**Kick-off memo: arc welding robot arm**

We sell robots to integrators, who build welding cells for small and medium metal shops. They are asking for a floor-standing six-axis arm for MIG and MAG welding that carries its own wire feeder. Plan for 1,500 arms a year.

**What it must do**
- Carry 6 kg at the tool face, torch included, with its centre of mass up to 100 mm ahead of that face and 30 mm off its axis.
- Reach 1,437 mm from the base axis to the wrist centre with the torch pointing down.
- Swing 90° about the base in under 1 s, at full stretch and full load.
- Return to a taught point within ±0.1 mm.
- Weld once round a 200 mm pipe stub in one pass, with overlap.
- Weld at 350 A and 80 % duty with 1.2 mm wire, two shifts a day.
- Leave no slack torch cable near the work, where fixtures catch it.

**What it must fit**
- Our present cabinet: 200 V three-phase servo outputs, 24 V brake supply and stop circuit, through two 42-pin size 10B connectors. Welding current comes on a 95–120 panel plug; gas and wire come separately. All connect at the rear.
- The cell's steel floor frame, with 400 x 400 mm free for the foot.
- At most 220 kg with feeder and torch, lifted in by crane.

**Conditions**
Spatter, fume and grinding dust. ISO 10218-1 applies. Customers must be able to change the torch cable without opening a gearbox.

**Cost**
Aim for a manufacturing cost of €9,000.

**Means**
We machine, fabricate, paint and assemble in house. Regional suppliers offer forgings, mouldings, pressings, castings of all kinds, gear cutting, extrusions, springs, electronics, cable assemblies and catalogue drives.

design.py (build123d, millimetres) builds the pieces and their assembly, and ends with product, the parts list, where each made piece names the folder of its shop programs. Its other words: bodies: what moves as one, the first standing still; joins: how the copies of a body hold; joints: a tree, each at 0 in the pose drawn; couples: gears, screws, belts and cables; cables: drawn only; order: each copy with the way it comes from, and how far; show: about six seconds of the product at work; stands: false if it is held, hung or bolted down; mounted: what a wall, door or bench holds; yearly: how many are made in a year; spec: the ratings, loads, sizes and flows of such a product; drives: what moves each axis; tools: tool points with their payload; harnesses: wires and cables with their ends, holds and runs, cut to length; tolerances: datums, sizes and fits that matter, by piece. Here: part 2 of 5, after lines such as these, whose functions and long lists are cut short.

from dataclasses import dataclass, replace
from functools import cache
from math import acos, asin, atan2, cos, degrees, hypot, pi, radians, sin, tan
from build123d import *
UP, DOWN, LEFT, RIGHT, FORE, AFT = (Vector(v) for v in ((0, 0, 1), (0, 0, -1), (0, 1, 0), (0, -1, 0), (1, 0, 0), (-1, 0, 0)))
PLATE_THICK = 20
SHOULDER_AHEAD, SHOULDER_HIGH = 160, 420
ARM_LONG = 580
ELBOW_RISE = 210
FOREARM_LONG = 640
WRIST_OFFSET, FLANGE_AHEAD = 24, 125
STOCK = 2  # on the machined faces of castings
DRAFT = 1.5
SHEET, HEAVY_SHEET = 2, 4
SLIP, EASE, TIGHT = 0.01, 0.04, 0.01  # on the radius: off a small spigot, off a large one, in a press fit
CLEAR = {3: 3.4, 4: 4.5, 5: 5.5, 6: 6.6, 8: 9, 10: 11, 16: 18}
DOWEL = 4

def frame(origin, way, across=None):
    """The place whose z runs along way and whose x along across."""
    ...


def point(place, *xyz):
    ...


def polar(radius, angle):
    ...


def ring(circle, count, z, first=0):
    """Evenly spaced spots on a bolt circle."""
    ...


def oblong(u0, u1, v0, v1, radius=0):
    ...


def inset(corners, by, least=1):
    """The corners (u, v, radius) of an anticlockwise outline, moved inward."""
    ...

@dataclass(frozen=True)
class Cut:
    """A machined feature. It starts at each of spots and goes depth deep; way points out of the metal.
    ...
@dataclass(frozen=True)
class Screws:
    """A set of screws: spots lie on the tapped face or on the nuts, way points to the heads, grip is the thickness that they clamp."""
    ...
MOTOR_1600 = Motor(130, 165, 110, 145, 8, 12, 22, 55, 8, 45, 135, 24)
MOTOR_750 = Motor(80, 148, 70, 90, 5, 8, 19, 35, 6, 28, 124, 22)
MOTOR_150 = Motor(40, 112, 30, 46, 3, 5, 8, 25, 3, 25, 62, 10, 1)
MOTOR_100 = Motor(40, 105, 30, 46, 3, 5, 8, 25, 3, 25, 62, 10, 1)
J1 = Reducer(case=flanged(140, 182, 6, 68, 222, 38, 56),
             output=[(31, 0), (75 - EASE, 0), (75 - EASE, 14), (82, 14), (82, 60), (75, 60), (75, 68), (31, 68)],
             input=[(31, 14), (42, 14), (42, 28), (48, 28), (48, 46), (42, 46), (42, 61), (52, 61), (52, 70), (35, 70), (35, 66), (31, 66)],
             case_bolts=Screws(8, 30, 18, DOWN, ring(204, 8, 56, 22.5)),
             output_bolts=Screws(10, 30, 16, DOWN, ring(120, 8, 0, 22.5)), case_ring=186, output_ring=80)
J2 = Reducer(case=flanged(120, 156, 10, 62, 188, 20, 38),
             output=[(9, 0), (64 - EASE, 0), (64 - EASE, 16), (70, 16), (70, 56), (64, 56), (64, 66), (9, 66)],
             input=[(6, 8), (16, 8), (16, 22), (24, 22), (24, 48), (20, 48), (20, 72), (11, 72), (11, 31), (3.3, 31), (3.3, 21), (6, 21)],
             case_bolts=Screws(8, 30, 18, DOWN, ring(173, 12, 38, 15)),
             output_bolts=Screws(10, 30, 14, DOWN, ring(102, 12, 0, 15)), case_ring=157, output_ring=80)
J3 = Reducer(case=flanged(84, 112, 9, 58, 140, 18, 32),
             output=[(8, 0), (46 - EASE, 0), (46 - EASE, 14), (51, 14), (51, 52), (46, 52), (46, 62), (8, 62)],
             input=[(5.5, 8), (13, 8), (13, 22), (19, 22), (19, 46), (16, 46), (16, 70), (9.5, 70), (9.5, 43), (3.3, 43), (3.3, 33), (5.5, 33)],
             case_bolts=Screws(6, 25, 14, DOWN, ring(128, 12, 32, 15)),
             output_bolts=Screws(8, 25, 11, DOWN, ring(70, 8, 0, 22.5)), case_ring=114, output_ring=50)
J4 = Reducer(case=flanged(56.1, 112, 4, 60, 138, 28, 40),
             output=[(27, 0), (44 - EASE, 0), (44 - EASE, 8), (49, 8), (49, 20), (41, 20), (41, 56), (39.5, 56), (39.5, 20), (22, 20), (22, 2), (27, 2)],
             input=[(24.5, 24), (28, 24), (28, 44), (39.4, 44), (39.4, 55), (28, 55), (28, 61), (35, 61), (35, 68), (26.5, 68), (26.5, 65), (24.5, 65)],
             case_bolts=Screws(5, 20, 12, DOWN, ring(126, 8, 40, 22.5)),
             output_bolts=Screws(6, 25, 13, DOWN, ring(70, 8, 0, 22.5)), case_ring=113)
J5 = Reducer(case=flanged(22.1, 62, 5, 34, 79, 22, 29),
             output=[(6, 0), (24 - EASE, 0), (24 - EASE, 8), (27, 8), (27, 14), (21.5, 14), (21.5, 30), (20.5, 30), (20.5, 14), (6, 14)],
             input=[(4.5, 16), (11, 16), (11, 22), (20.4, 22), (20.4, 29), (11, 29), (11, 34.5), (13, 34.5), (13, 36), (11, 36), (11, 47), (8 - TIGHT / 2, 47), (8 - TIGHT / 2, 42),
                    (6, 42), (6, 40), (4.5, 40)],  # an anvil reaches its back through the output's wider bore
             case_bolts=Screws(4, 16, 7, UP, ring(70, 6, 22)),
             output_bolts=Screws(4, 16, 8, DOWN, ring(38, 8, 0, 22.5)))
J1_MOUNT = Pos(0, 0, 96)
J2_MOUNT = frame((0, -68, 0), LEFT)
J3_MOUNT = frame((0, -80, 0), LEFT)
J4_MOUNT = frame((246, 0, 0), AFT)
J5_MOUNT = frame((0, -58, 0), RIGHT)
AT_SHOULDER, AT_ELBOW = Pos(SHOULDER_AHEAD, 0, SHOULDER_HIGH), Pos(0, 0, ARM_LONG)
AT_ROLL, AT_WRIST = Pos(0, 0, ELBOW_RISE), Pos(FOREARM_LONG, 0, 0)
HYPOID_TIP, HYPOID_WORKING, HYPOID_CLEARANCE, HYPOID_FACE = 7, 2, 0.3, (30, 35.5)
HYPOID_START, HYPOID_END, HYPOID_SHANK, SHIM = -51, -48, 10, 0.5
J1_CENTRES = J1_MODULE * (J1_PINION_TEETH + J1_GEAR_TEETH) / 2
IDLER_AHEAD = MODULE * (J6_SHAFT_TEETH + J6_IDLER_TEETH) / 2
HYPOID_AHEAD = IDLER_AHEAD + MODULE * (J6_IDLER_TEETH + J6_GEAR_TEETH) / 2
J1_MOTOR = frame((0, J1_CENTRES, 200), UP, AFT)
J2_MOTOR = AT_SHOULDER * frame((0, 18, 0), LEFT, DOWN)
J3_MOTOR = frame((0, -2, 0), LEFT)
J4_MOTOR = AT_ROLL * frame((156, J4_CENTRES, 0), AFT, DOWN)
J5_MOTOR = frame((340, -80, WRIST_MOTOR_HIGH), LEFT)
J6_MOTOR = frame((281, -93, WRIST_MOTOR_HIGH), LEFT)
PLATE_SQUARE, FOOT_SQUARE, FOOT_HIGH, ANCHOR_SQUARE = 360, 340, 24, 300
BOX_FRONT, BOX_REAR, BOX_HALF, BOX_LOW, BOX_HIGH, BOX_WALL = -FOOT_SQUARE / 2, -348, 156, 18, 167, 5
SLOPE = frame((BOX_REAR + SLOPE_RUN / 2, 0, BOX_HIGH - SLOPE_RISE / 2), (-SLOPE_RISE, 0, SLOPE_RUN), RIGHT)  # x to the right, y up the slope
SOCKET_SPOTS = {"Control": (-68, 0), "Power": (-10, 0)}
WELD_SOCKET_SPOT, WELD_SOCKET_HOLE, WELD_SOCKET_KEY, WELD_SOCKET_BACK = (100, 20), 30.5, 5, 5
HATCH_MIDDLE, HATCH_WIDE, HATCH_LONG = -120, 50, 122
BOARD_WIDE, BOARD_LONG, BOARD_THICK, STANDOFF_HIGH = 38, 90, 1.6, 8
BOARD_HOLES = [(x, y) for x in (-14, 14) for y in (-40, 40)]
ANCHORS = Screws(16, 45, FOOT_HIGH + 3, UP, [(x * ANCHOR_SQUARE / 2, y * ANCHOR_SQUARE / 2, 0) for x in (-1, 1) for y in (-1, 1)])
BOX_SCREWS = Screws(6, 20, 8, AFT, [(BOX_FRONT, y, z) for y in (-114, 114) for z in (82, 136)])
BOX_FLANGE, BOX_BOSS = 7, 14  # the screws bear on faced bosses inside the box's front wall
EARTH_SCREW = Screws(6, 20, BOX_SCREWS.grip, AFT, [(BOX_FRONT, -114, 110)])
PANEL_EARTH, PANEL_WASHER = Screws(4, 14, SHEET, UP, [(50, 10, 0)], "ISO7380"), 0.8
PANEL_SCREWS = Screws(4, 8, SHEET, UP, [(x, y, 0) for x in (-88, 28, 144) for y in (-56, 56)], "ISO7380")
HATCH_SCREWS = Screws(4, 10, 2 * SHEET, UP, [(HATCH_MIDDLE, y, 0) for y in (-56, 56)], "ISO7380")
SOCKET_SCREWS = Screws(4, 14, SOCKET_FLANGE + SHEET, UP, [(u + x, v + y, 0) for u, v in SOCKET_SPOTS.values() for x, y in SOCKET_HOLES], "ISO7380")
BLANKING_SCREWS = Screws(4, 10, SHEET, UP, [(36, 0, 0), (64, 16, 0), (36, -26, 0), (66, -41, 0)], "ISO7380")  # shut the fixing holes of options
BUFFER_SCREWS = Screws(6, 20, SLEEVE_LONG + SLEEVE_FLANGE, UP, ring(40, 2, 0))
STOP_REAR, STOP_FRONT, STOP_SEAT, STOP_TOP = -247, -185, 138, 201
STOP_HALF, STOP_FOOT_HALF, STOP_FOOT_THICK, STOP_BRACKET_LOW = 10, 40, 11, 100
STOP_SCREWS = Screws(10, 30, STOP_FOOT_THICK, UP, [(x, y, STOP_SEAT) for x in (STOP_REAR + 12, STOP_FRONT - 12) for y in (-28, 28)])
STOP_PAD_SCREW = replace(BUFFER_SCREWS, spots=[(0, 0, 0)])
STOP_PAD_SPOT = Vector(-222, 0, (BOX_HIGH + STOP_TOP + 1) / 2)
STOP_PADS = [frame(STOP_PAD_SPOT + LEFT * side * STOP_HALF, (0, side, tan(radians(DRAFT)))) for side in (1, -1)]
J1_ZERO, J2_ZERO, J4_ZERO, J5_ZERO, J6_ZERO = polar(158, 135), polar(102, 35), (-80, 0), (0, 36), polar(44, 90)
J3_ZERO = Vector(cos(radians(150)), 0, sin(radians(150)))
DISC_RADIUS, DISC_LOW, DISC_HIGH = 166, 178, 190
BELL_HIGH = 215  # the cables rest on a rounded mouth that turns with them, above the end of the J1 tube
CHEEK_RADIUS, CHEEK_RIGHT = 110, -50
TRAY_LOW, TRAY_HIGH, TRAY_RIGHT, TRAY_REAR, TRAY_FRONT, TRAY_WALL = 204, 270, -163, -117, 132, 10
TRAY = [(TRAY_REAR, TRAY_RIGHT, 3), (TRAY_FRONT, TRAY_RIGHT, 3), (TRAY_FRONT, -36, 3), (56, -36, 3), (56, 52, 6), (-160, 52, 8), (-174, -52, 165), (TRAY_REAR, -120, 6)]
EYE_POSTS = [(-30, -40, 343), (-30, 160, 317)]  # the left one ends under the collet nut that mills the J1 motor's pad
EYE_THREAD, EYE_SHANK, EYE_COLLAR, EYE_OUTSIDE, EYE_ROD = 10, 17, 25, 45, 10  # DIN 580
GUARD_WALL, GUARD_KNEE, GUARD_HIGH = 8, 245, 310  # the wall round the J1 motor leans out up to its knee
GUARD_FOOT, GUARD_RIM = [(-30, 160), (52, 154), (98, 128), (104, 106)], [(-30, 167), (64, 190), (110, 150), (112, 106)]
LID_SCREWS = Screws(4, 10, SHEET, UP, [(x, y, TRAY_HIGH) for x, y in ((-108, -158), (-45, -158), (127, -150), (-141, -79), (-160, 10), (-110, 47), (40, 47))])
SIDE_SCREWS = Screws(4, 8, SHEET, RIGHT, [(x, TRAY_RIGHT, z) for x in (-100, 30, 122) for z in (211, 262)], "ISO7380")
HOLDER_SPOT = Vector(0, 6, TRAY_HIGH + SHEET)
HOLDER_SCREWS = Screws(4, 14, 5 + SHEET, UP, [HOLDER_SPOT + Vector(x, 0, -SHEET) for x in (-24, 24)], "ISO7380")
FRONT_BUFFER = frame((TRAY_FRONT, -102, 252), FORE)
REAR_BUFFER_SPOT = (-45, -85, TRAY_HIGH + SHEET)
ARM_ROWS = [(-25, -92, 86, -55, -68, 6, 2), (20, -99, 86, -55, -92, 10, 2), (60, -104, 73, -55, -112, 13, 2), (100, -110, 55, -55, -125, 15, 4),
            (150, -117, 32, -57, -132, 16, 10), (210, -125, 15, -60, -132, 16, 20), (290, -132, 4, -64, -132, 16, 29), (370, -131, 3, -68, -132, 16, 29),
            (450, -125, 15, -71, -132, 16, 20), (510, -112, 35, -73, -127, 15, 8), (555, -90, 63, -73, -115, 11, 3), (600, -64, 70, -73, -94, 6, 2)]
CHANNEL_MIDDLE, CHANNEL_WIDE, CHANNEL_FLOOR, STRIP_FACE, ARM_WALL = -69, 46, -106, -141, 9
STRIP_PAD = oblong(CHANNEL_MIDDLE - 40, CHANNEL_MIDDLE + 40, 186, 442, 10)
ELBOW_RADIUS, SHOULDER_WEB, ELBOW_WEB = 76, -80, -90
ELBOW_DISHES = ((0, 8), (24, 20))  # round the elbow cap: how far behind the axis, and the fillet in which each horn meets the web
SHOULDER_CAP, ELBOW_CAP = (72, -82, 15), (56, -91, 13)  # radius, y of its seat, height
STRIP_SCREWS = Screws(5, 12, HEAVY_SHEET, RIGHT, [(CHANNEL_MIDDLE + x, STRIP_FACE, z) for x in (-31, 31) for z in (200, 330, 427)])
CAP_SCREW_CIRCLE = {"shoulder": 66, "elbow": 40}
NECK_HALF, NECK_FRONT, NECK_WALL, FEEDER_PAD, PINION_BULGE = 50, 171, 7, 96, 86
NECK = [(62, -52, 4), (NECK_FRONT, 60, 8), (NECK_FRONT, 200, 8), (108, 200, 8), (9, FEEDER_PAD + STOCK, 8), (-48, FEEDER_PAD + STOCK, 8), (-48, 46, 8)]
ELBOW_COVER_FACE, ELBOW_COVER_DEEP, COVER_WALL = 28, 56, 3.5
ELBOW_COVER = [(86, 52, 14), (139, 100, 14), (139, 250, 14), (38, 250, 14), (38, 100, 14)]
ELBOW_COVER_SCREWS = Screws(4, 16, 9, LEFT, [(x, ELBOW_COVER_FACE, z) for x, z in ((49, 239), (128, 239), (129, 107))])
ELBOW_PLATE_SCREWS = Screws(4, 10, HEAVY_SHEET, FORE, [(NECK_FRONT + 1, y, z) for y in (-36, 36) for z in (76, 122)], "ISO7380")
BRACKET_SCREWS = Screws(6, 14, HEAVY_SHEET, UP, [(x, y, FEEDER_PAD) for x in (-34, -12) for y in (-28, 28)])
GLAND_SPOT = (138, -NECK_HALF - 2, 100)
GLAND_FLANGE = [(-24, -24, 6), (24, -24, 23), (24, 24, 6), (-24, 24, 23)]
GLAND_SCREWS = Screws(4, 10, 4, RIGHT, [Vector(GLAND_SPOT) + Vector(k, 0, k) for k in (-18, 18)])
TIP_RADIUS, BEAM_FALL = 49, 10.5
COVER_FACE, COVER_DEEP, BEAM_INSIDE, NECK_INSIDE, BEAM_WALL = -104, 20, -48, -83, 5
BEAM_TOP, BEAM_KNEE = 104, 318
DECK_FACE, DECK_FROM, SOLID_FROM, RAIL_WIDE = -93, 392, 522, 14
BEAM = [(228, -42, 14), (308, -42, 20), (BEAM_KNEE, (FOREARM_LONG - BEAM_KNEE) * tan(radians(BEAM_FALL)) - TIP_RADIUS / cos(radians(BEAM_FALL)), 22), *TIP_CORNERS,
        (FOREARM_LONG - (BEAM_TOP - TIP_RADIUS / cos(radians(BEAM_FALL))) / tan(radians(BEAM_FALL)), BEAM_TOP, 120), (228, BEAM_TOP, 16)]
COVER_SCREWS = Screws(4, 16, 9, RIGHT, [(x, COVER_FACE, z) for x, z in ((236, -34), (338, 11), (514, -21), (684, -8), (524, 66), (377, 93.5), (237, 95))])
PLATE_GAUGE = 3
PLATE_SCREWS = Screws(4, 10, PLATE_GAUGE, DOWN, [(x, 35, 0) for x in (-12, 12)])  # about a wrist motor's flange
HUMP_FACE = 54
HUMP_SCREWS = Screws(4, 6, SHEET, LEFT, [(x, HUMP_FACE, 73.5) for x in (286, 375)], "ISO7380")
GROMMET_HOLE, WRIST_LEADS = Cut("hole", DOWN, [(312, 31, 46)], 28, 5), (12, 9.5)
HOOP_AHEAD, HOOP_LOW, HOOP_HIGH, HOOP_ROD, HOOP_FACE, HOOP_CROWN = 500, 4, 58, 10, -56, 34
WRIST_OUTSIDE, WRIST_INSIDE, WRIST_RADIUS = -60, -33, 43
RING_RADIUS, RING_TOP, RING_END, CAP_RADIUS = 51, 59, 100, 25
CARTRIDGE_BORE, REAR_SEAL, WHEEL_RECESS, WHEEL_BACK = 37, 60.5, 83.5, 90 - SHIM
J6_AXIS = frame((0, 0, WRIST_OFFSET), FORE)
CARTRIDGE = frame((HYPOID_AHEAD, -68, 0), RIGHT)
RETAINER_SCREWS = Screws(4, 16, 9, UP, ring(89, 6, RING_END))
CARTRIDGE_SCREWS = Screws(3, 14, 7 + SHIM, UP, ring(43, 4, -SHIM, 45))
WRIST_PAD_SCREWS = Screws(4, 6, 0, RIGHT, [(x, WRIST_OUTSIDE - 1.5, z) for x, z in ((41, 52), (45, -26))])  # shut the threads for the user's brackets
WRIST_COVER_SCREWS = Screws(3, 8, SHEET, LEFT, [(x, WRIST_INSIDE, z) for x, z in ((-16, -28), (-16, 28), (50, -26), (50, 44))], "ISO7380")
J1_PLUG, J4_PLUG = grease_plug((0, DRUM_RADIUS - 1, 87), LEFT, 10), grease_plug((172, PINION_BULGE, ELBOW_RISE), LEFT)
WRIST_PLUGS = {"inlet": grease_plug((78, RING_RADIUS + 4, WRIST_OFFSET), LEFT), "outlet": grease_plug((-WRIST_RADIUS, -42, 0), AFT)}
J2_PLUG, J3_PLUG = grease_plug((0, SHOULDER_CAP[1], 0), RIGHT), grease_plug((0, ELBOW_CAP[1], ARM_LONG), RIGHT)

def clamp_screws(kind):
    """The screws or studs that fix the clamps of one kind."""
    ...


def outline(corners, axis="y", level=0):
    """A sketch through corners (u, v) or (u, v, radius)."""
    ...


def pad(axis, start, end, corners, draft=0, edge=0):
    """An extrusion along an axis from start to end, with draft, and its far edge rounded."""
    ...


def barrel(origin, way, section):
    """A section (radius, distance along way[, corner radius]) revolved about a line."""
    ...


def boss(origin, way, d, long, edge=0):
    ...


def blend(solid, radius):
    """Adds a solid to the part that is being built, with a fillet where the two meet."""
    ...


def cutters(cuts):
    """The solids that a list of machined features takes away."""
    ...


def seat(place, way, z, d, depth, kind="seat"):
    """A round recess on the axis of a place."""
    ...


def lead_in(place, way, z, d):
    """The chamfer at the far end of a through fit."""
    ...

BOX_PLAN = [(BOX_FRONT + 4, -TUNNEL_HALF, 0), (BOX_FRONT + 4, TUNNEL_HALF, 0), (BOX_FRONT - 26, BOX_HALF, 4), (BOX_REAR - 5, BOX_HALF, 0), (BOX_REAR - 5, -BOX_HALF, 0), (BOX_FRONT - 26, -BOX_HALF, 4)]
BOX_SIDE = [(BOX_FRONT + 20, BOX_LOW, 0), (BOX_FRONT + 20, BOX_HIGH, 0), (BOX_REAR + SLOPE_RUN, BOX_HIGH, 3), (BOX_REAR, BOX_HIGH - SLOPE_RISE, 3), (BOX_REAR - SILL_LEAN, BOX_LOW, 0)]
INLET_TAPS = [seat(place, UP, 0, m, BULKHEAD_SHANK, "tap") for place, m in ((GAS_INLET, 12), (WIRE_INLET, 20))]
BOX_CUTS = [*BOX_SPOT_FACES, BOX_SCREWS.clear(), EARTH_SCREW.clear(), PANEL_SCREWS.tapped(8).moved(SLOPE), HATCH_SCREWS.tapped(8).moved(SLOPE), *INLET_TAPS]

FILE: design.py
@cache
def connector_box_body():
    with BuildPart() as body:
        extrude(outline(BOX_SIDE), BOX_HALF + 5, both=True)
        add(pad("z", BOX_LOW, BOX_HIGH + 5, BOX_PLAN, 1.1), mode=Mode.INTERSECT)
        split(bisect_by=Plane.YZ.offset(BOX_FRONT), keep=Keep.BOTTOM)
    return body.part


@cache
def connector_box_room():
    with BuildPart() as room:
        extrude(outline(inset(BOX_SIDE, BOX_WALL, 4)), BOX_HALF, both=True)
        add(pad("z", BOX_LOW, BOX_HIGH, inset(BOX_PLAN, BOX_WALL, 4), 1.1), mode=Mode.INTERSECT)
        split(bisect_by=Plane.YZ.offset(BOX_FRONT - BOX_FLANGE), keep=Keep.BOTTOM)
        split(bisect_by=Plane(SLOPE).offset(-8), keep=Keep.BOTTOM)
        add([boss(tap.spots[0], -tap.way, tap.d + 9, tap.depth) for tap in INLET_TAPS], mode=Mode.SUBTRACT)
        add([boss(spot, AFT, BOX_BOSS, BOX_SCREWS.grip + STOCK) for spot in BOX_SCREWS.spots + EARTH_SCREW.spots], mode=Mode.SUBTRACT)
        add(SLOPE * pad("z", -12, 10, oblong(-143, 143, -47, 47, 3)))
        add(pad("x", BOX_FRONT - 12, BOX_FRONT + 10, oblong(-100, 100, 26, 150, 10)))
        add(pad("x", BOX_FRONT - 12, BOX_FRONT + 10, oblong(-STOP_FOOT_HALF - 4, STOP_FOOT_HALF + 4, STOP_SEAT, BOX_HIGH - BOX_WALL - 0.5, 4)))  # the box slides on over the J1 stop
        add(pad("z", STOP_SEAT, BOX_HIGH + 1, oblong(STOP_REAR - 2.5, BOX_FRONT + 10, -STOP_HALF - 2.5, STOP_HALF + 2.5, 2)))
    return room.part


def make_connector_box():
    with BuildPart() as box:
        add(connector_box_body())
        add(connector_box_room(), mode=Mode.SUBTRACT)
        add(cutters(BOX_CUTS), mode=Mode.SUBTRACT)
    return box.part


J1_STOP_CUTS = [Cut("face", DOWN, [(STOP_REAR, 0, STOP_SEAT)]), STOP_SCREWS.spot_faced(18), STOP_SCREWS.clear(),
                *(Cut("tap", UP, STOP_PAD_SCREW.spots, STOP_PAD_SCREW.m, STOP_HALF - 0.5, 1).moved(place) for place in STOP_PADS)]


def j1_stop_body():
    low, foot = STOP_SEAT - STOCK, STOP_SEAT + STOP_FOOT_THICK + STOCK
    half = [(STOP_FOOT_HALF + 1, low, 0), (STOP_FOOT_HALF + 1, foot, 0),
            *[(STOP_HALF + (STOP_PAD_SPOT.Z - z) * tan(radians(DRAFT)), z, radius) for z, radius in ((foot, 8), (STOP_TOP, 2))]]
    with BuildPart() as body:
        add(pad("z", low, STOP_TOP + 1, oblong(STOP_REAR - 1, STOP_FRONT + 1, -STOP_FOOT_HALF, STOP_FOOT_HALF, 4), DRAFT))
        add(pad("x", STOP_REAR - 5, STOP_FRONT + 5, half + [(-y, z, radius) for y, z, radius in reversed(half)]), mode=Mode.INTERSECT)
    return body.part


def make_j1_stop():
    with BuildPart() as stop:
        add(j1_stop_body())
        add(cutters(J1_STOP_CUTS), mode=Mode.SUBTRACT)
    return stop.part


# ---- Turret

J2_IN_TURRET = AT_SHOULDER * J2_MOUNT
TRAY_CLAMPS = ("Turret clamp", "Turret weld clamp", "Tray weld clamp", "Trunk clamp")
J2_PAD = oblong(SHOULDER_AHEAD - 72, SHOULDER_AHEAD + 72, SHOULDER_HIGH - 72, SHOULDER_HIGH + 72, 24)
J2_PAD_ROOT, J2_PAD_DRAFT = -10, 4
TURRET_DRAINS = Cut("hole", UP, [(x, y, DISC_HIGH) for x, y in ((-120, 85), (-20, -135), (100, -95))], 8, DISC_HIGH - DISC_LOW)
TURRET_NIPPLES = [Cut("tap", UP, [(182, -3.5, SHOULDER_HIGH + CHEEK_RADIUS + 2)], 6, 8, 32), Cut("tap", UP, [(-52, 62, DISC_HIGH)], 6, 11)]
TURRET_CUTS = [
    seat(J1_MOUNT, DOWN, 52, 280, 4), seat(J1_MOUNT, DOWN, 56, 182, 13, "fit"), seat(J1_MOUNT, DOWN, 69, 168, 14.5),
    seat(J1_MOUNT, DOWN, 83.5, 90 + 3 * SLIP, 10.5, "fit"), seat(J1_MOUNT, DOWN, 94, 84, 2), seat(J1_MOUNT, DOWN, 96, 75, 8, "fit"), seat(J1_MOUNT, DOWN, 104, 62, 5),
    J1.case_bolts.tapped().moved(J1_MOUNT), TURRET_DRAINS,
    Cut("pocket", UP, [(0, 0, 205)], depth=5, corners=oblong(-43, 43, J1_CENTRES - 43, J1_CENTRES + 46, 14)),
    seat(J1_MOTOR, UP, 0, MOTOR_750.pilot, 4, "fit"), seat(J1_MOTOR, UP, -4, 50, 33), MOTOR_750.screws(16).tapped().moved(J1_MOTOR),
    LID_SCREWS.tapped(), Cut("tap", UP, EYE_POSTS, EYE_THREAD, EYE_SHANK + 3, 3), *TURRET_NIPPLES,
    Cut("ream", DOWN, [(*J1_ZERO, DISC_LOW)], 6, DISC_HIGH - DISC_LOW), Cut("ream", DOWN, [(*J2_ZERO, CHEEK_RIGHT - J2_MOUNT.position.Y)], DOWEL, 8).moved(J2_IN_TURRET),
    seat(J2_IN_TURRET, DOWN, 17, 190, 21), lead_in(J2_IN_TURRET, DOWN, CHEEK_RIGHT - J2_MOUNT.position.Y, 190),
    seat(J2_IN_TURRET, DOWN, 38, 156, 30, "fit"), J2.case_bolts.tapped().moved(J2_IN_TURRET),
    Cut("pocket", LEFT, [point(J2_MOTOR, 0, 0, 3)], depth=3, corners=inset(J2_PAD, -3)),
    seat(J2_MOTOR, DOWN, -18, MOTOR_1600.pilot, 21, "fit"), lead_in(J2_MOTOR, UP, 0, MOTOR_1600.pilot), MOTOR_1600.screws(20).tapped().moved(J2_MOTOR),
    SIDE_SCREWS.tapped(), BUFFER_SCREWS.tapped(TRAY_WALL).moved(FRONT_BUFFER),
    Cut("tap", UP, [(*REAR_BUFFER_SPOT[:2], TRAY_HIGH)], 8, 12, 3), *(clamp_screws(kind).tapped() for kind in TRAY_CLAMPS), clamp_screws("J2 lead clamp").tapped()]


def guard_section(line, high):
    centre = Vector(0, J1_CENTRES)
    inner = [tuple(Vector(spot) + (centre - Vector(spot)).normalized() * GUARD_WALL)[:2] for spot in reversed(line)]
    return outline([(*spot, 20 if spot in side[1:-1] else 0) for side in (line, inner) for spot in side], "z", high)


@cache
def turret_body():
    x, z = SHOULDER_AHEAD, SHOULDER_HIGH
    with BuildPart() as body:
        revolve(outline([(0, 150), (114, 150), (115, DISC_LOW, 4), (DISC_RADIUS, DISC_LOW), (DISC_RADIUS - 0.5, DISC_HIGH, 4), (0, DISC_HIGH)]), Axis.Z)
        blend(barrel((0, J1_CENTRES, 0), UP, [(0, 150), (33, 150), (34, 184), (0, 184)]), 3)
        blend(pad("z", 184, 202, oblong(-42, 42, 45, J1_CENTRES + 42, 9)), 3)
        with BuildPart() as tray:
            add(pad("z", 184, TRAY_LOW, TRAY))
            Cylinder(DISC_RADIUS - 6, 600, mode=Mode.INTERSECT)
            add(pad("z", TRAY_LOW, TRAY_HIGH, TRAY))
        # The neck spreads to the left as it comes down to the disc.
        loft([outline(oblong(x0, x1, CHEEK_RIGHT + 1, left, 8), "z", high) for high, x0, x1, left in ((186, 46, 164, 74), (318, 48, 220, 56), (338, 50, 227, 14), (425, 56, 258, -4))], ruled=True)
        blend(barrel((x, 0, z), LEFT, [(0, CHEEK_RIGHT), (CHEEK_RADIUS, CHEEK_RIGHT, 2), (CHEEK_RADIUS, 2, 8), (0, 2)]), 5)
        blend(pad("y", J2_PAD_ROOT, J2_MOTOR.position.Y + STOCK, J2_PAD, J2_PAD_DRAFT), 5)
        blend(pad("y", -44, 16, oblong(x - 22, x + 2, z + 60, z + 124, 3), edge=2), 3)  # block for the zeroing gauge
        add(boss(TURRET_NIPPLES[0].spots[0], DOWN, 16, 17))
        right_post, left_post = (boss((post_x, post_y, DISC_LOW + 2), UP, EYE_COLLAR, top - DISC_LOW - 2) for post_x, post_y, top in EYE_POSTS)
        blend(right_post, 3)
        add(left_post)
        loft([guard_section(*row) for row in ((GUARD_FOOT, 184), (GUARD_FOOT, DISC_HIGH + 4), (GUARD_RIM, GUARD_KNEE), (GUARD_RIM, GUARD_HIGH))], ruled=True)
        add(boss(clamp_screws("J2 lead clamp").spots[0] + LEFT * 135, LEFT, 16, 70), mode=Mode.SUBTRACT)  # way for the drill and tap to the J2 lead's clamp
        add(pad("y", -47, -35, [(-30, 200), (70, 200), (70, 420), (-12, 325), (-30, 325)]))
        add(pad("z", DISC_LOW + 1, STOP_TOP, [(150, -24), (166, -24, 3), (180, -10, 6), (204, -10, 3), (204, 10, 3), (180, 10, 6), (166, 24, 3), (150, 24)]))  # J1 stop lug
        add(pad("y", 98, 114, [(56, 184), (120, 184), (130, 210, 6), (198, 224, 4), (198, 258, 4), (150, 258, 10), (56, 215, 6)]))  # horn for the shipping brace
        add(pad("x", -160, -168, oblong(-19, 7, TRAY_LOW + 2, TRAY_HIGH - 12, 12), 15))  # pad for the foundry's mark
    return body.part


@cache
def turret_room():
    x, z = SHOULDER_AHEAD, SHOULDER_HIGH
    with BuildPart() as room:
        add(pad("z", DISC_HIGH, 212, inset(TRAY, TRAY_WALL, 4)))
        Cylinder(DISC_RADIUS - 16, 600, mode=Mode.INTERSECT)
        add(pad("z", 212, TRAY_HIGH + 1, inset(TRAY, TRAY_WALL, 4)))
        add(boss((0, 0, 180), UP, 104, BELL_HIGH - 180, 8), mode=Mode.SUBTRACT)
        add([boss((*spot[:2], 180), UP, EYE_COLLAR, 100) for spot in (EYE_POSTS[0], REAR_BUFFER_SPOT)], mode=Mode.SUBTRACT)
        add(pad("y", -47, -35, oblong(-30, 70, 180, 280)), mode=Mode.SUBTRACT)
        add(pad("y", TRAY_RIGHT - 5, TRAY_RIGHT + 15, oblong(-88, 110, 217, 257, 8)))  # service window
        add(boss((TRAY_FRONT - 16, -74, 216), FORE, 30, 18))  # way out for the welding cable
        add(pad("y", 36, 56, oblong(-136, -76, 212, 254, 10)))  # to the J1 motor
        add([pad("y", -52, -30, oblong(2, 42, 234, 264, 10)), pad("x", 40, 70, oblong(0, 36, 214, 256, 10))])  # to the J2 motor
        add(pad("y", 90, -14, [(62, 200, 10), (152, 200, 10), (196, 304, 10), (62, 304, 10)], edge=5))
        add(pad("x", 145, 200, [(28, 208, 3), (56, 208, 3), (56, 242, 12), (28, 242, 15)]))  # arched window in the neck's front
        add(pad("y", CHEEK_RIGHT - 2, -28, [(138, 200, 6), (155, 200, 6), (197, 304, 6), (70, 304, 6), (70, 276, 6), (138, 276, 4)], edge=3))
        add(barrel((0, 0, 0), UP, [(0, 145), (88, 145), (88, 163), (81, 163), (81, 177), (27, 177), (27, BELL_HIGH, 9), (42, BELL_HIGH), (42, BELL_HIGH + 5), (0, BELL_HIGH + 5)]))
        add(barrel((x, 0, z), LEFT, [(0, -55), (92, -55), (92, -32), (75, -32), (75, -2), (52, -2), (52, 32), (0, 32)]))
    return room.part


def make_turret():
    with BuildPart() as turret:
        add(turret_body())
        add(turret_room(), mode=Mode.SUBTRACT)
        add(cutters(TURRET_CUTS), mode=Mode.SUBTRACT)
    return turret.part


# ---- Lower arm

def cap_screws(joint):
    return Screws(4, 14, 9, UP, ring(CAP_SCREW_CIRCLE[joint], 2, 0, 90))


J3_IN_ARM = AT_ELBOW * J3_MOUNT
SHOULDER_CAP_SEAT, ELBOW_CAP_SEAT = frame((0, SHOULDER_CAP[1], 0), RIGHT), AT_ELBOW * frame((0, ELBOW_CAP[1], 0), RIGHT)
ARM_PADS = [(14, 165), (-106, 133), (2, 449), (-112, 478)]  # for the user's brackets
ARM_WINDOWS = [(-24, 205), (-32, 315), (-25, 425)]
ARM_HOLES = Cut("hole", RIGHT, [(x, CHANNEL_FLOOR, z) for x, z in ((-78, 100), (-8, 112), (-80, 510), (-22, 500))], 6.6, 54, bare=True)  # for the fixture
LOWER_ARM_CUTS = [
    seat(J2_MOUNT, UP, 17, 192, 8), seat(J2_MOUNT, UP, 9, 128, 9, "fit"), seat(J3_IN_ARM, UP, 11, 142, 4), seat(J3_IN_ARM, UP, 7, 92, 7, "fit"),
    Cut("pocket", RIGHT, [(0, STRIP_FACE - 3, 0)], depth=3, corners=inset(STRIP_PAD, -4)),
    seat(SHOULDER_CAP_SEAT, UP, 4, 2 * SHOULDER_CAP[0] + 4, 4), seat(ELBOW_CAP_SEAT, UP, 4, 2 * ELBOW_CAP[0] + 4, 4),
    J2.output_bolts.clear().moved(J2_MOUNT), J3.output_bolts.clear().moved(J3_IN_ARM), STRIP_SCREWS.tapped(), ARM_HOLES,
    cap_screws("shoulder").tapped().moved(SHOULDER_CAP_SEAT), cap_screws("elbow").tapped().moved(ELBOW_CAP_SEAT),
    J2_PLUG.tapped(J2.output_bolts.grip), J3_PLUG.tapped(J3.output_bolts.grip),
    Cut("ream", UP, [(*J2_ZERO, 16)], DOWEL, 13).moved(J2_MOUNT), Cut("ream", J3_ZERO, [J3_ZERO * ELBOW_RADIUS + (0, -79, ARM_LONG)], DOWEL, 8, bare=True),
    Cut("tap", RIGHT, [(x, -135, z) for x, z in ARM_PADS], 8, 12, 3, bare=True),
    Cut("hole", DOWN, [(*polar(102, a), 3) for a in (-40, 57.5, 80, 102.5, 125)], 4, 5, bare=True).moved(J2_MOUNT),  # pin holes for the dogs that limit a range
    Cut("hole", DOWN, [(*polar(67, a), ELBOW_WEB - J3_MOUNT.position.Y) for a in (-150, -120, -90, -60, -30)], 4, 5, bare=True).moved(J3_IN_ARM)]


def arm_section(z, rear, front, inner, outer, radius, bevel, wall=0):
    lean = (inner - outer) * tan(radians(3))
    corners = [(rear + lean, outer, radius), (front - lean, outer, radius), (front, inner, 3), (rear + 90, inner, 80), (rear, inner - bevel, 3 + bevel / 3)]
    return outline(inset(corners, wall, 3) if wall else corners, "z", z)


@cache
def lower_arm_body():
    with BuildPart() as body:
        loft([arm_section(*row) for row in ARM_ROWS])
        blend(pad("y", -120, STRIP_FACE - STOCK, STRIP_PAD, 4), 5)
        for x, z in ARM_PADS:
            add(barrel((x, 0, z), RIGHT, [(0, 92), (6, 92), (14, 112), (13, 135, 3), (0, 135)]))
        # The walls run out as horns on both sides of each hub.
        add(barrel((-8, 0, 14), RIGHT, [(0, -SHOULDER_WEB), (85.5, -SHOULDER_WEB, 8), (92, 150), (0, 150)]), mode=Mode.SUBTRACT)
        for behind, root in ELBOW_DISHES:
            add(AT_ELBOW * Rot(0, -24, 0) * barrel(AFT * behind, RIGHT, [(0, -ELBOW_WEB), (59, -ELBOW_WEB, root), (62, 150), (0, 150)]), mode=Mode.SUBTRACT)
        add(pad("y", -150, CHANNEL_FLOOR, arm_channel(), 2, 5), mode=Mode.SUBTRACT)
        for z, radius, inner, rim, (cap, face, _) in ((0, CHEEK_RADIUS, 52, 65, SHOULDER_CAP), (ARM_LONG, ELBOW_RADIUS, 70, -ELBOW_WEB, ELBOW_CAP)):
            add(barrel((0, 0, z), RIGHT, [(0, inner), (radius, inner), (radius - 0.5, rim, 3), (cap + 1, rim, 2), (cap, STOCK - face), (0, STOCK - face)]))
    return body.part


def arm_channel():
    """The harness's channel under the guide strip; it opens like a trumpet toward each hub."""
    rear, front = CHANNEL_MIDDLE - CHANNEL_WIDE / 2, CHANNEL_MIDDLE + CHANNEL_WIDE / 2
    return [(-80, 30, 10), (30, 60, 10), (10, 116, 30), (front, 150, 30), (front, 474, 20), (8, 500, 20), (10, 560, 10), (rear, 560, 10), (rear, 110, 60)]


@cache
def lower_arm_room():
    with BuildPart() as room:
        loft([arm_section(*row, ARM_WALL) for row in ARM_ROWS[3:10]])
        add(pad("y", -120, -40, oblong(-150, 60, 124, 486)), mode=Mode.INTERSECT)
        add(pad("y", -150, CHANNEL_FLOOR + ARM_WALL, inset(arm_channel(), -ARM_WALL - 6), edge=6), mode=Mode.SUBTRACT)
        for x, z in ARM_WINDOWS:
            add(boss((x, -90, z), LEFT, 42, 45))
    return room.part


def make_lower_arm():
    with BuildPart() as arm:
        add(lower_arm_body())
        add(lower_arm_room(), mode=Mode.SUBTRACT)
        add(cutters(LOWER_ARM_CUTS), mode=Mode.SUBTRACT)
    return arm.part


def hub_cap_body(radius, high):
    return barrel((0, 0, 0), UP, [(0, 0), (radius, 0), (radius - 3, high, 8), (0, high)])


def hub_cap_room(radius, high, screws):
    with BuildPart() as room:
        revolve(outline([(0, -1), (radius - COVER_WALL, -1), (radius - 2 - COVER_WALL, high - COVER_WALL, 5), (0, high - COVER_WALL)]), Axis.Z)
        with Locations(screws.spots):
            Cone(6, 7, high, align=(Align.CENTER, Align.CENTER, Align.MIN), mode=Mode.SUBTRACT)
    return room.part


def hub_cap_cuts(high, screws):
    return [screws.sunk(8, high - screws.grip), screws.clear()]


def hub_cap(radius, high, screws):
    with BuildPart() as cap:
        add(hub_cap_body(radius, high))
        add(hub_cap_room(radius, high, screws), mode=Mode.SUBTRACT)
        add(cutters(hub_cap_cuts(high, screws)), mode=Mode.SUBTRACT)
    return cap.part


def make_shoulder_cap():
    return hub_cap(*SHOULDER_CAP[::2], cap_screws("shoulder"))


def make_elbow_cap():
    return hub_cap(*ELBOW_CAP[::2], cap_screws("elbow"))


# ---- Elbow housing

J4_IN_ELBOW = AT_ROLL * J4_MOUNT
ELBOW_REAR = 83
# Pads for the user's brackets: on the right side x, y, z, diameter and fillet; on top x and y
ELBOW_PADS = [(96, -62, 42, 22, 5), (60, -56, 118, 14, 3), (93, -54, ELBOW_RISE + 38, 16, 3), (93, -58, ELBOW_RISE - 28, 16, 2)]
ELBOW_TOP_PADS = [(x, y, ELBOW_RISE + ELBOW_RADIUS + 2) for x in (136, 158) for y in (-35, 35)]
ELBOW_NIPPLES = [Cut("tap", AFT, [(-ELBOW_RADIUS - 2, -19, 0)], 6, 8, 16), Cut("tap", UP, [(176, 0, ELBOW_RISE + ELBOW_RADIUS + 4)], 6, 8, 34)]
ELBOW_CUTS = [
    seat(J3_MOUNT, DOWN, 8, 156, 4), seat(J3_MOUNT, DOWN, 12, 141, 20), seat(J3_MOUNT, DOWN, 32, 112, 32, "fit"), J3.case_bolts.tapped().moved(J3_MOUNT),
    GLAND_SCREWS.tapped(9),
    seat(J3_MOTOR, UP, 3, 112, 3), seat(J3_MOTOR, DOWN, -14, MOTOR_750.pilot, 17, "fit"), lead_in(J3_MOTOR, UP, 0, MOTOR_750.pilot), MOTOR_750.screws(16).tapped().moved(J3_MOTOR),
    Cut("pocket", LEFT, [(0, ELBOW_COVER_FACE + 3, 0)], depth=3, corners=inset(ELBOW_COVER, -0.5)), ELBOW_COVER_SCREWS.tapped(8),
    seat(J4_IN_ELBOW, DOWN, 16, 180, 4), seat(J4_IN_ELBOW, DOWN, 20, 140, 20), seat(J4_IN_ELBOW, DOWN, 40, 112, 21, "fit"), seat(J4_IN_ELBOW, DOWN, 61, 82, 19.5),
    seat(J4_IN_ELBOW, DOWN, 80.5, 55, 7.5, "fit"), seat(J4_IN_ELBOW, DOWN, 88, 46, 12), J4.case_bolts.tapped().moved(J4_IN_ELBOW),
    Cut("pocket", AFT, [(138, 0, 0)], depth=18, corners=oblong(ELBOW_COVER_FACE + 0.5, 76, ELBOW_RISE - 28, ELBOW_RISE + 28, 10.5)),
    seat(J4_MOTOR, UP, 0, MOTOR_150.pilot, 24, "bore"), seat(J4_MOTOR, UP, -24, 20, 3), MOTOR_150.screws(10).tapped().moved(J4_MOTOR),
    Cut("pocket", UP, [(0, 0, FEEDER_PAD + 3)], depth=3, corners=oblong(-66, 2, -64, 64, 11)), BRACKET_SCREWS.tapped(),
    Cut("ream", J3_ZERO, [J3_ZERO * ELBOW_RADIUS + (0, -40, 0)], DOWEL, 8), Cut("ream", FORE, [(226, *J4_ZERO)], DOWEL, 16).moved(AT_ROLL),
    Cut("tap", UP, ELBOW_TOP_PADS, 8, 12, 3, bare=True), Cut("tap", RIGHT, [spot[:3] for spot in ELBOW_PADS], 5, 6, 2, bare=True),
    ELBOW_PLATE_SCREWS.tapped(), *ELBOW_NIPPLES, replace(J4_PLUG.tapped(), beyond=14)]


@cache
def elbow_housing_body():
    with BuildPart() as body:
        extrude(outline(NECK), NECK_HALF, both=True)
        fillet(body.faces().filter_by(Axis.Y).edges(), 3.5)
        blend(barrel((0, 0, 0), LEFT, [(0, -68 - STOCK), (ELBOW_RADIUS - 2.5, -68 - STOCK), (ELBOW_RADIUS, 0, 6), (0, 0)]), 5)
        blend(barrel((0, 0, ELBOW_RISE), FORE, [(0, ELBOW_REAR), (59, ELBOW_REAR, 6), (60, 122, 10), (ELBOW_RADIUS, 144, 8), (ELBOW_RADIUS - 2.5, 226 + STOCK), (0, 226 + STOCK)]), 8)
        blend(pad("y", 0, PINION_BULGE, oblong(140, 204, ELBOW_RISE - 38, ELBOW_RISE + 42, 6), edge=4), 5)
        add(pad("y", ELBOW_COVER_FACE - 8, ELBOW_COVER_FACE + 4, ELBOW_COVER))
        add(pad("y", ELBOW_COVER_FACE + STOCK, 100, inset(ELBOW_COVER, -0.5)), mode=Mode.SUBTRACT)
        add(pad("x", 160, NECK_FRONT + 1, oblong(-44, 44, 69, 130, 4)))
        add(Pos(GLAND_SPOT) * pad("y", 0, 12, GLAND_FLANGE))
        for x, y, z, d, root in ELBOW_PADS:
            blend(boss((x, -30, z), RIGHT, d, -30 - y, 2), root)
        for x in (150, 176):
            add(boss((x, 0, ELBOW_RISE + 60), UP, 16, ELBOW_RADIUS - 56))
        add([boss(spot, DOWN, 16, 32) for spot in ELBOW_TOP_PADS])
        add(AT_ROLL * pad("z", -8, 8, [(180, -70), (180, -77, 1), (210, -77, 1), (210, -87, 2), (226 + STOCK, -87), (226 + STOCK, -70)]))  # block for the J4 zeroing pin
        add(boss(ELBOW_NIPPLES[0].spots[0], FORE, 16, 18))
    return body.part


@cache
def elbow_housing_room():
    """Cable room in the neck, and the cored reducer bores."""
    inside = NECK_HALF - NECK_WALL
    with BuildPart() as room:
        add(barrel((0, 0, ELBOW_RISE), FORE, [(0, 91), (52, 91, 4), (52, 146, 4), (0, 146)]))
        add(pad("y", inside, -inside, [(86, -16, 6), (163, 63, 6), (163, 128, 6), (145, 128, 4), (145, 200, 6), (117, 200, 6), (8, 84, 6), (62, 48, 40)], edge=4))
        add(pad("y", 70, ELBOW_COVER_FACE - 8, [(86, 42, 20), (180, 126, 0), (180, 280, 0), (28, 280, 0), (28, 100, 20)], edge=3), mode=Mode.SUBTRACT)
        add(pad("y", 60, 0, [(30, -36, 6), (66, -36, 8), (96, -5, 12), (69, 41, 12), (30, 38, 6)]))  # way in for the J3 motor's leads
        add(pad("y", 10, 40, [(88, 66, 8), (120, 100, 8), (120, 226, 8), (98, 226, 8), (98, 166, 8), (54, 120, 8), (54, 100, 8)]))
        add(pad("x", 10, 70, oblong(-38, 12, 112, 140, 8)))  # way out to the feeder
        add(pad("x", 155, NECK_FRONT + 8, oblong(-28, 16, 80, 118, 8)))
        add(boss((GLAND_SPOT[0], -36, GLAND_SPOT[2]), RIGHT, 37, 24))
        add(barrel((0, 0, ELBOW_RISE), FORE, [(0, 75), (17, 75), (17, 140), (20, 140), (20, 168), (38, 168), (38, 187), (53, 187), (53, 208), (67, 208), (67, 235), (0, 235)]))
        add(barrel((0, 0, 0), LEFT, [(0, -76), (68, -76), (68, -50), (53, -50), (53, -18), (32, -18), (32, 0), (60, 0, 3), (61, 58), (0, 58)]))
    return room.part


def make_elbow_housing():
    with BuildPart() as housing:
        add(elbow_housing_body())
        add(elbow_housing_room(), mode=Mode.SUBTRACT)
        add(cutters(ELBOW_CUTS), mode=Mode.SUBTRACT)
    return housing.part


ELBOW_COVER_CUTS = [ELBOW_COVER_SCREWS.clear()]


def elbow_cover_flutes(wall=0):
    """The corners are drawn in above the screws."""
    flute = pad("z", 0 if wall else ELBOW_COVER_SCREWS.grip, ELBOW_COVER_DEEP, inset([(-5.7, 0, 4), (20, -25.7, 1), (20, 25.7, 1)], -wall), -2)
    return [frame(spot, LEFT, corner) * flute for spot, corner in zip(ELBOW_COVER_SCREWS.spots, ((-1, 0, 1), (1, 0, 1), (5, 0, -2)))]


def elbow_cover_body():
    return pad("y", ELBOW_COVER_FACE, ELBOW_COVER_FACE + ELBOW_COVER_DEEP, ELBOW_COVER, 2, 8) - elbow_cover_flutes()


def elbow_cover_room():
    face = ELBOW_COVER_FACE
    with BuildPart() as room:
        add(pad("y", face - 1, face + ELBOW_COVER_DEEP - 4, inset(ELBOW_COVER, 4), 2, 4))
        add(elbow_cover_flutes(COVER_WALL), mode=Mode.SUBTRACT)
        add(pad("y", face - 1, 72, oblong(125, 145, ELBOW_RISE - 23, ELBOW_RISE + 23), 3.5))  # the J4 motor passes
    return room.part


def make_elbow_cover():
    with BuildPart() as cover:
        add(elbow_cover_body())
        add(elbow_cover_room(), mode=Mode.SUBTRACT)
        add(cutters(ELBOW_COVER_CUTS), mode=Mode.SUBTRACT)
    return cover.part


# ---- Forearm

J5_IN_FOREARM = AT_WRIST * J5_MOUNT
HOOP_HOLES = Cut("hole", LEFT, [(HOOP_AHEAD, HOOP_FACE, z) for z in (HOOP_LOW, HOOP_HIGH)], CLEAR[HOOP_ROD], 30)
FOREARM_CUTS = [
    Cut("face", RIGHT, [(400, COVER_FACE, 0)]), seat(J5_IN_FOREARM, UP, 46, 81, 24), seat(J5_IN_FOREARM, UP, 22, 62, 18, "fit"), J5.case_bolts.tapped().moved(J5_IN_FOREARM),
    *(Cut("pocket", RIGHT, [point(motor, 0, 0, -3)], depth=3, corners=oblong(motor.position.X - 28, motor.position.X + 28, 24, 56, 6.5)) for motor in (J5_MOTOR, J6_MOTOR)),
    *(PLATE_SCREWS.tapped().moved(motor) for motor in (J5_MOTOR, J6_MOTOR)), COVER_SCREWS.tapped(), HOOP_HOLES, HUMP_SCREWS.tapped(5),
    Cut("ream", AFT, [(227.5, *J4_ZERO)], DOWEL, 8), Cut("ream", DOWN, [(*J5_ZERO, 4)], DOWEL, 8).moved(J5_IN_FOREARM),
    seat(J4_MOUNT, UP, 19, 118, 17), seat(J4_MOUNT, UP, 2, 88, 2, "fit"), seat(J4_MOUNT, UP, 0, 44, 13), Cut("hole", UP, J4.output_bolts.spots, CLEAR[6], 13).moved(J4_MOUNT)]


def beam_relief(wall=0):
    """The beam thins toward its tip, where the wrist's bearing cap swings past."""
    return pad("z", -80, 120, [(440, BEAM_INSIDE + 4 - wall), (548, NECK_INSIDE - wall, 30), (720, NECK_INSIDE - wall), (720, 0), (440, 0)])


def forearm_collar():
    return barrel((0, 0, 0), FORE, [(0, 227.5), (74, 227.5), (72, 259, 12), (0, 259)])


@cache
def forearm_body():
    with BuildPart() as body:
        add(pad("y", COVER_FACE - STOCK, BEAM_INSIDE, BEAM, 1, 5))
        add(beam_relief(), mode=Mode.SUBTRACT)
        blend(barrel((FOREARM_LONG, 0, 0), RIGHT, [(0, 62), (43, 62, 2), (44, 90), (0, 90)]), 3)
        blend(forearm_collar(), 5)
        add(pad("y", -60, HUMP_FACE, oblong(232, 388, 46, 101, 8), edge=6))  # hump over the wrist motors
        # Gussets: from the hump along the top of the beam, and from the collar along its underside.
        loft([outline(oblong(-60, left, low, high, 2), "x", x) for x, left, low, high in ((384, -12, 84, 95), (490, -54, 68, 75))])
        add(pad("y", -62, -52, [(250, -50), (334, -50), (492, -16), (440, 20), (250, 20)]))
        loft([outline(oblong(-72, left, low, low + 8, 2), "x", x) for x, left, low in ((250, 14, -56), (334, -8, -55), (494, -50, -20))], ruled=True)
        for spot in HOOP_HOLES.spots:
            add(boss(spot, RIGHT, 20, 14))
    return body.part

@cache
def forearm_room():
    """Belt room under the cover and motor room in the hump."""
    with BuildPart() as room:
        add(pad("y", COVER_FACE - 8, BEAM_INSIDE - BEAM_WALL, inset(BEAM, BEAM_WALL), 1, 3))
        add(beam_relief(BEAM_WALL), mode=Mode.SUBTRACT)
        add([boss((220, 0, 0), FORE, 134, 36), boss((220, *J4_ZERO), FORE, 14, 22, 3)], mode=Mode.SUBTRACT)
        for spot in COVER_SCREWS.spots:
            add(boss(Vector(spot) + RIGHT * 10, LEFT, 12, 70), mode=Mode.SUBTRACT)
        # A deck under the belts closes the beam to a box; the thin neck is solid under it, and has a heavy rail along each side.
        for start, floor in ((DECK_FROM, DECK_FACE + BEAM_WALL), (SOLID_FROM, BEAM_INSIDE)):
            add(pad("y", DECK_FACE, floor, oblong(start, FOREARM_LONG + TIP_RADIUS, -BEAM_TOP, BEAM_TOP)), mode=Mode.SUBTRACT)
        for side in (-1, 1):
            rail = [(u, side * (TIP_RADIUS - wide)) for u, wide in ((-135, 0), (-110, RAIL_WIDE), (0, RAIL_WIDE), (0, 0))]
            add(AT_WRIST * Rot(0, BEAM_FALL, 0) * pad("y", COVER_FACE - 10, NECK_INSIDE, rail), mode=Mode.SUBTRACT)
        for spot in HOOP_HOLES.spots:
            add(boss(spot, RIGHT, 32, HOOP_FACE - DECK_FACE), mode=Mode.SUBTRACT)
            add(boss(Vector(spot) + RIGHT * HOOP_HOLES.depth, RIGHT, 23, 12))
        for x, y, _ in (J5_MOTOR.position, J6_MOTOR.position):
            add(pad("y", BEAM_INSIDE, y - STOCK, oblong(x - 19, x + 19, 32, 44, 5)), mode=Mode.SUBTRACT)
        add(pad("y", -90, 49, [(254, 51, 3), (383, 51, 3), (383, 91, 3), (358, 96, 3), (254, 96, 3)], edge=2.5))
        add(pad("y", 44, 60, oblong(294, 368, 57, 90, 6)))  # window to the motors' plugs
        add(cutters([GROMMET_HOLE]))
        add(barrel((0, 0, 0), FORE, [(0, 220), (56, 220), (56, 242), (19, 242), (19, 265), (0, 265)]))
        add(barrel((FOREARM_LONG, 0, 0), RIGHT, [(0, 55), (28, 55), (28, 84), (38, 84), (38, 110), (0, 110)]))
    return room.part


def make_forearm():
    with BuildPart() as forearm:
        add(forearm_body())
        add(forearm_room(), mode=Mode.SUBTRACT)
        add(cutters(FOREARM_CUTS), mode=Mode.SUBTRACT)
    return forearm.part


FOREARM_COVER_CUTS = [COVER_SCREWS.clear()]


def forearm_cover_body():
    outside = COVER_FACE - COVER_DEEP
    with BuildPart() as body:
        add(pad("y", COVER_FACE, outside, BEAM, 4, 9))
        add(AT_WRIST * Rot(0, BEAM_FALL, 0) * pad("y", outside + 1, outside - 1, oblong(-262, -36, -3.5, 3.5, 3), 40))  # crease along the beam
        for spot in COVER_SCREWS.above(COVER_SCREWS.grip):
            add(barrel(spot, RIGHT, [(0, 0), (5.5, 0), (7, COVER_DEEP), (0, COVER_DEEP)]), mode=Mode.SUBTRACT)
    return body.part


def forearm_cover_room():
    with BuildPart() as room:
        add(pad("y", COVER_FACE + 1, COVER_FACE - COVER_DEEP + COVER_WALL, inset(BEAM, COVER_WALL + 0.5), 4, 6))
        for spot in COVER_SCREWS.above(-2):
            add(barrel(spot, RIGHT, [(0, 0), (8, 0), (9.5, COVER_DEEP), (0, COVER_DEEP)]), mode=Mode.SUBTRACT)
    return room.part


def make_forearm_cover():
    with BuildPart() as cover:
        add(forearm_cover_body())
        add(forearm_cover_room(), mode=Mode.SUBTRACT)
        add(cutters(FOREARM_COVER_CUTS), mode=Mode.SUBTRACT)
    return cover.part


# ---- Wrist body

WRIST_CUTS = [
    seat(J5_MOUNT, UP, 5, 88, 3), seat(J5_MOUNT, UP, 2, 48, 2, "fit"), Cut("hole", UP, J5.output_bolts.spots, CLEAR[4], 10).moved(J5_MOUNT),
    seat(J5_MOUNT, UP, 0, 16, 5, "fit"), seat(J5_MOUNT, UP, -5, 13, 5), Cut("ream", RIGHT, [(IDLER_AHEAD, WRIST_OUTSIDE, 0)], 8, 12),
    seat(CARTRIDGE, UP, 3, 2 * CAP_RADIUS + 4, 3 + SHIM), seat(CARTRIDGE, UP, -SHIM, CARTRIDGE_BORE, 31 - SHIM, "fit"), seat(CARTRIDGE, UP, -31, 2 * HYPOID_TIP + 1, -30.5 - HYPOID_END),
    CARTRIDGE_SCREWS.tapped().moved(CARTRIDGE), WRIST_PAD_SCREWS.tapped(), Cut("ream", UP, [(*J5_ZERO, 2)], DOWEL, WRIST_INSIDE + STOCK - WRIST_OUTSIDE).moved(J5_MOUNT),
    Cut("face", UP, [(0, 0, RING_END)]).moved(J6_AXIS), seat(J6_AXIS, UP, RING_END, 76, 10, "fit"), seat(J6_AXIS, UP, 90, 72, 25),
    seat(J6_AXIS, UP, 65, 54, 65 - REAR_SEAL, "fit"), seat(J6_AXIS, UP, REAR_SEAL, 48, 2), RETAINER_SCREWS.tapped().moved(J6_AXIS),
    Cut("pocket", LEFT, [(0, WRIST_INSIDE + 3, 0)], depth=3, corners=oblong(-56, RING_TOP - 0.5, -56, 76, 11)), WRIST_COVER_SCREWS.tapped(),
    *(Cut("seat", LEFT, [(x, WRIST_INSIDE, 0)], d, 17) for x, d in ((0, 48), (IDLER_AHEAD, 44.5))), *(replace(plug.tapped(), beyond=10) for plug in WRIST_PLUGS.values())]


@cache
def wrist_body_body():
    r = WRIST_RADIUS
    with BuildPart() as body:
        add(pad("y", WRIST_INSIDE + STOCK, WRIST_OUTSIDE, [(-r, -r - 2, 40), (96, -32, 12), (96, 58, 6), (44, 64, 20), (-r, r - 6, 40)], DRAFT, 3))
        add(boss((0, WRIST_OUTSIDE + 5, 0), RIGHT, 70, 5 + STOCK))
        add(barrel((0, 0, WRIST_OFFSET), FORE, [(0, RING_TOP), (RING_RADIUS - 3, RING_TOP, 5), (RING_RADIUS - 3, 70), (RING_RADIUS, 73), (RING_RADIUS, RING_END + STOCK), (0, RING_END + STOCK)]))
        blend(boss((HYPOID_AHEAD, -40, 0), RIGHT, 2 * CAP_RADIUS, 28 - SHIM + STOCK), 3)
        for angle in (0, 60, 120, 300):  # ribs round the ring
            add(J6_AXIS * Rot(0, 0, angle) * pad("x", 44, RING_RADIUS + 4, oblong(-8, 8, 68, RING_END - 1, 2), edge=1.5))
        for x, _, z in (*WRIST_PAD_SCREWS.spots, (76, 0, 48)):
            add(boss((x, -50, z), RIGHT, 11, 11.5, 1))
    return body.part


def wrist_body_room():
    return barrel((0, 0, WRIST_OFFSET), FORE, [(0, 52), (22, 52), (22, 67), (33, 67), (33, 110), (0, 110)])


def make_wrist_body():
    with BuildPart() as wrist:
        add(wrist_body_body())
        add(wrist_body_room(), mode=Mode.SUBTRACT)
        add(cutters(WRIST_CUTS), mode=Mode.SUBTRACT)
    return wrist.part


# ---- Plate and sheet

def flat_piece(sketch, way, thick, cuts):
    with BuildPart() as piece:
        extrude(sketch, thick, dir=way)
        add(cutters(cuts), mode=Mode.SUBTRACT)
    return piece.part


def window(u, v, wide, long, radius):
    return Cut("pocket", UP, [(0, 0, SHEET)], depth=SHEET, corners=oblong(u - wide / 2, u + wide / 2, v - long / 2, v + long / 2, radius))


BASE_PLATE_CUTS = [ANCHORS.tapped(PLATE_THICK)]
CONNECTOR_PLATE_CUTS = [
    PANEL_SCREWS.clear(), PANEL_EARTH.clear(), HATCH_SCREWS.clear(), SOCKET_SCREWS.clear(), window(HATCH_MIDDLE, 0, BOARD_WIDE + 2, BOARD_LONG + 2, 2),
    *(window(*spot, 35, 66, 3) for spot in SOCKET_SPOTS.values()), Cut("hole", UP, [(*WELD_SOCKET_SPOT, SHEET)], WELD_SOCKET_HOLE, SHEET),
    window(WELD_SOCKET_SPOT[0] + WELD_SOCKET_HOLE / 2, WELD_SOCKET_SPOT[1], WELD_SOCKET_KEY, WELD_SOCKET_KEY, 0.5), BLANKING_SCREWS.clear()]
MOTOR_PLATE_SCREWS = MOTOR_100.screws(8)
MOTOR_PLATE_CUTS = [Cut("hole", UP, [(0, 0, 0)], MOTOR_100.pilot + 0.3, PLATE_GAUGE), MOTOR_PLATE_SCREWS.tapped(PLATE_GAUGE),
                    *(Cut("pocket", UP, [(0, 0, 0)], depth=PLATE_GAUGE, corners=oblong(x - 4.5, x + 4.5, y - 2.25, y + 2.25, 2.25)) for x, y, _ in PLATE_SCREWS.spots)]
LID = [(TRAY_REAR, TRAY_RIGHT, 3), (48, TRAY_RIGHT, 2), (48, -102, 12), (120, -102, 12), (120, TRAY_RIGHT, 2), (TRAY_FRONT, TRAY_RIGHT, 3), (TRAY_FRONT, -54.5, 2),
       (-45.5, -54.5, 13), (-45.5, -25.5, 13), (44, -25.5, 2), (44, 52, 2), *TRAY[5:]]


def make_base_plate():
    return flat_piece(outline(oblong(*[-PLATE_SQUARE / 2, PLATE_SQUARE / 2] * 2, 2), "z"), DOWN, PLATE_THICK, BASE_PLATE_CUTS)


def make_connector_plate():
    return flat_piece(outline(oblong(-151, 151, -62, 62, 3), "z"), UP, SHEET, CONNECTOR_PLATE_CUTS)


def make_battery_cover():
    standoffs = Cut("hole", UP, [(HATCH_MIDDLE + x, y, 2 * SHEET) for x, y in BOARD_HOLES], 4.2, SHEET)
    return flat_piece(outline(window(HATCH_MIDDLE, 0, HATCH_WIDE, HATCH_LONG, 3).corners, "z", SHEET), UP, SHEET, [HATCH_SCREWS.clear(), standoffs])


def make_battery_board():
    holes = Cut("hole", DOWN, [(x, y, 0) for x, y in BOARD_HOLES], 3.2, BOARD_THICK)
    cell_holder = Cut("hole", DOWN, [(8.5 + 6 * side, 23.25 * side, 0) for side in (-1, 1)], 2.65, BOARD_THICK)
    return flat_piece(outline(window(0, 0, BOARD_WIDE, BOARD_LONG, 0).corners, "z"), UP, BOARD_THICK, [holes, cell_holder])


LID_CUTS = [LID_SCREWS.clear(), HOLDER_SCREWS.clear(), Cut("hole", UP, [HOLDER_SPOT], 20, SHEET), Cut("hole", UP, [REAR_BUFFER_SPOT], CLEAR[8], SHEET)]


def make_turret_lid():
    return flat_piece(outline(LID, "z", TRAY_HIGH), UP, SHEET, LID_CUTS)


def make_turret_side_plate():
    return flat_piece(outline(oblong(TRAY_REAR + 2, TRAY_FRONT - 2, TRAY_LOW, TRAY_HIGH, 2), "y", TRAY_RIGHT), RIGHT, SHEET, [SIDE_SCREWS.clear(), clamp_screws("Shoulder clamp").clear()])
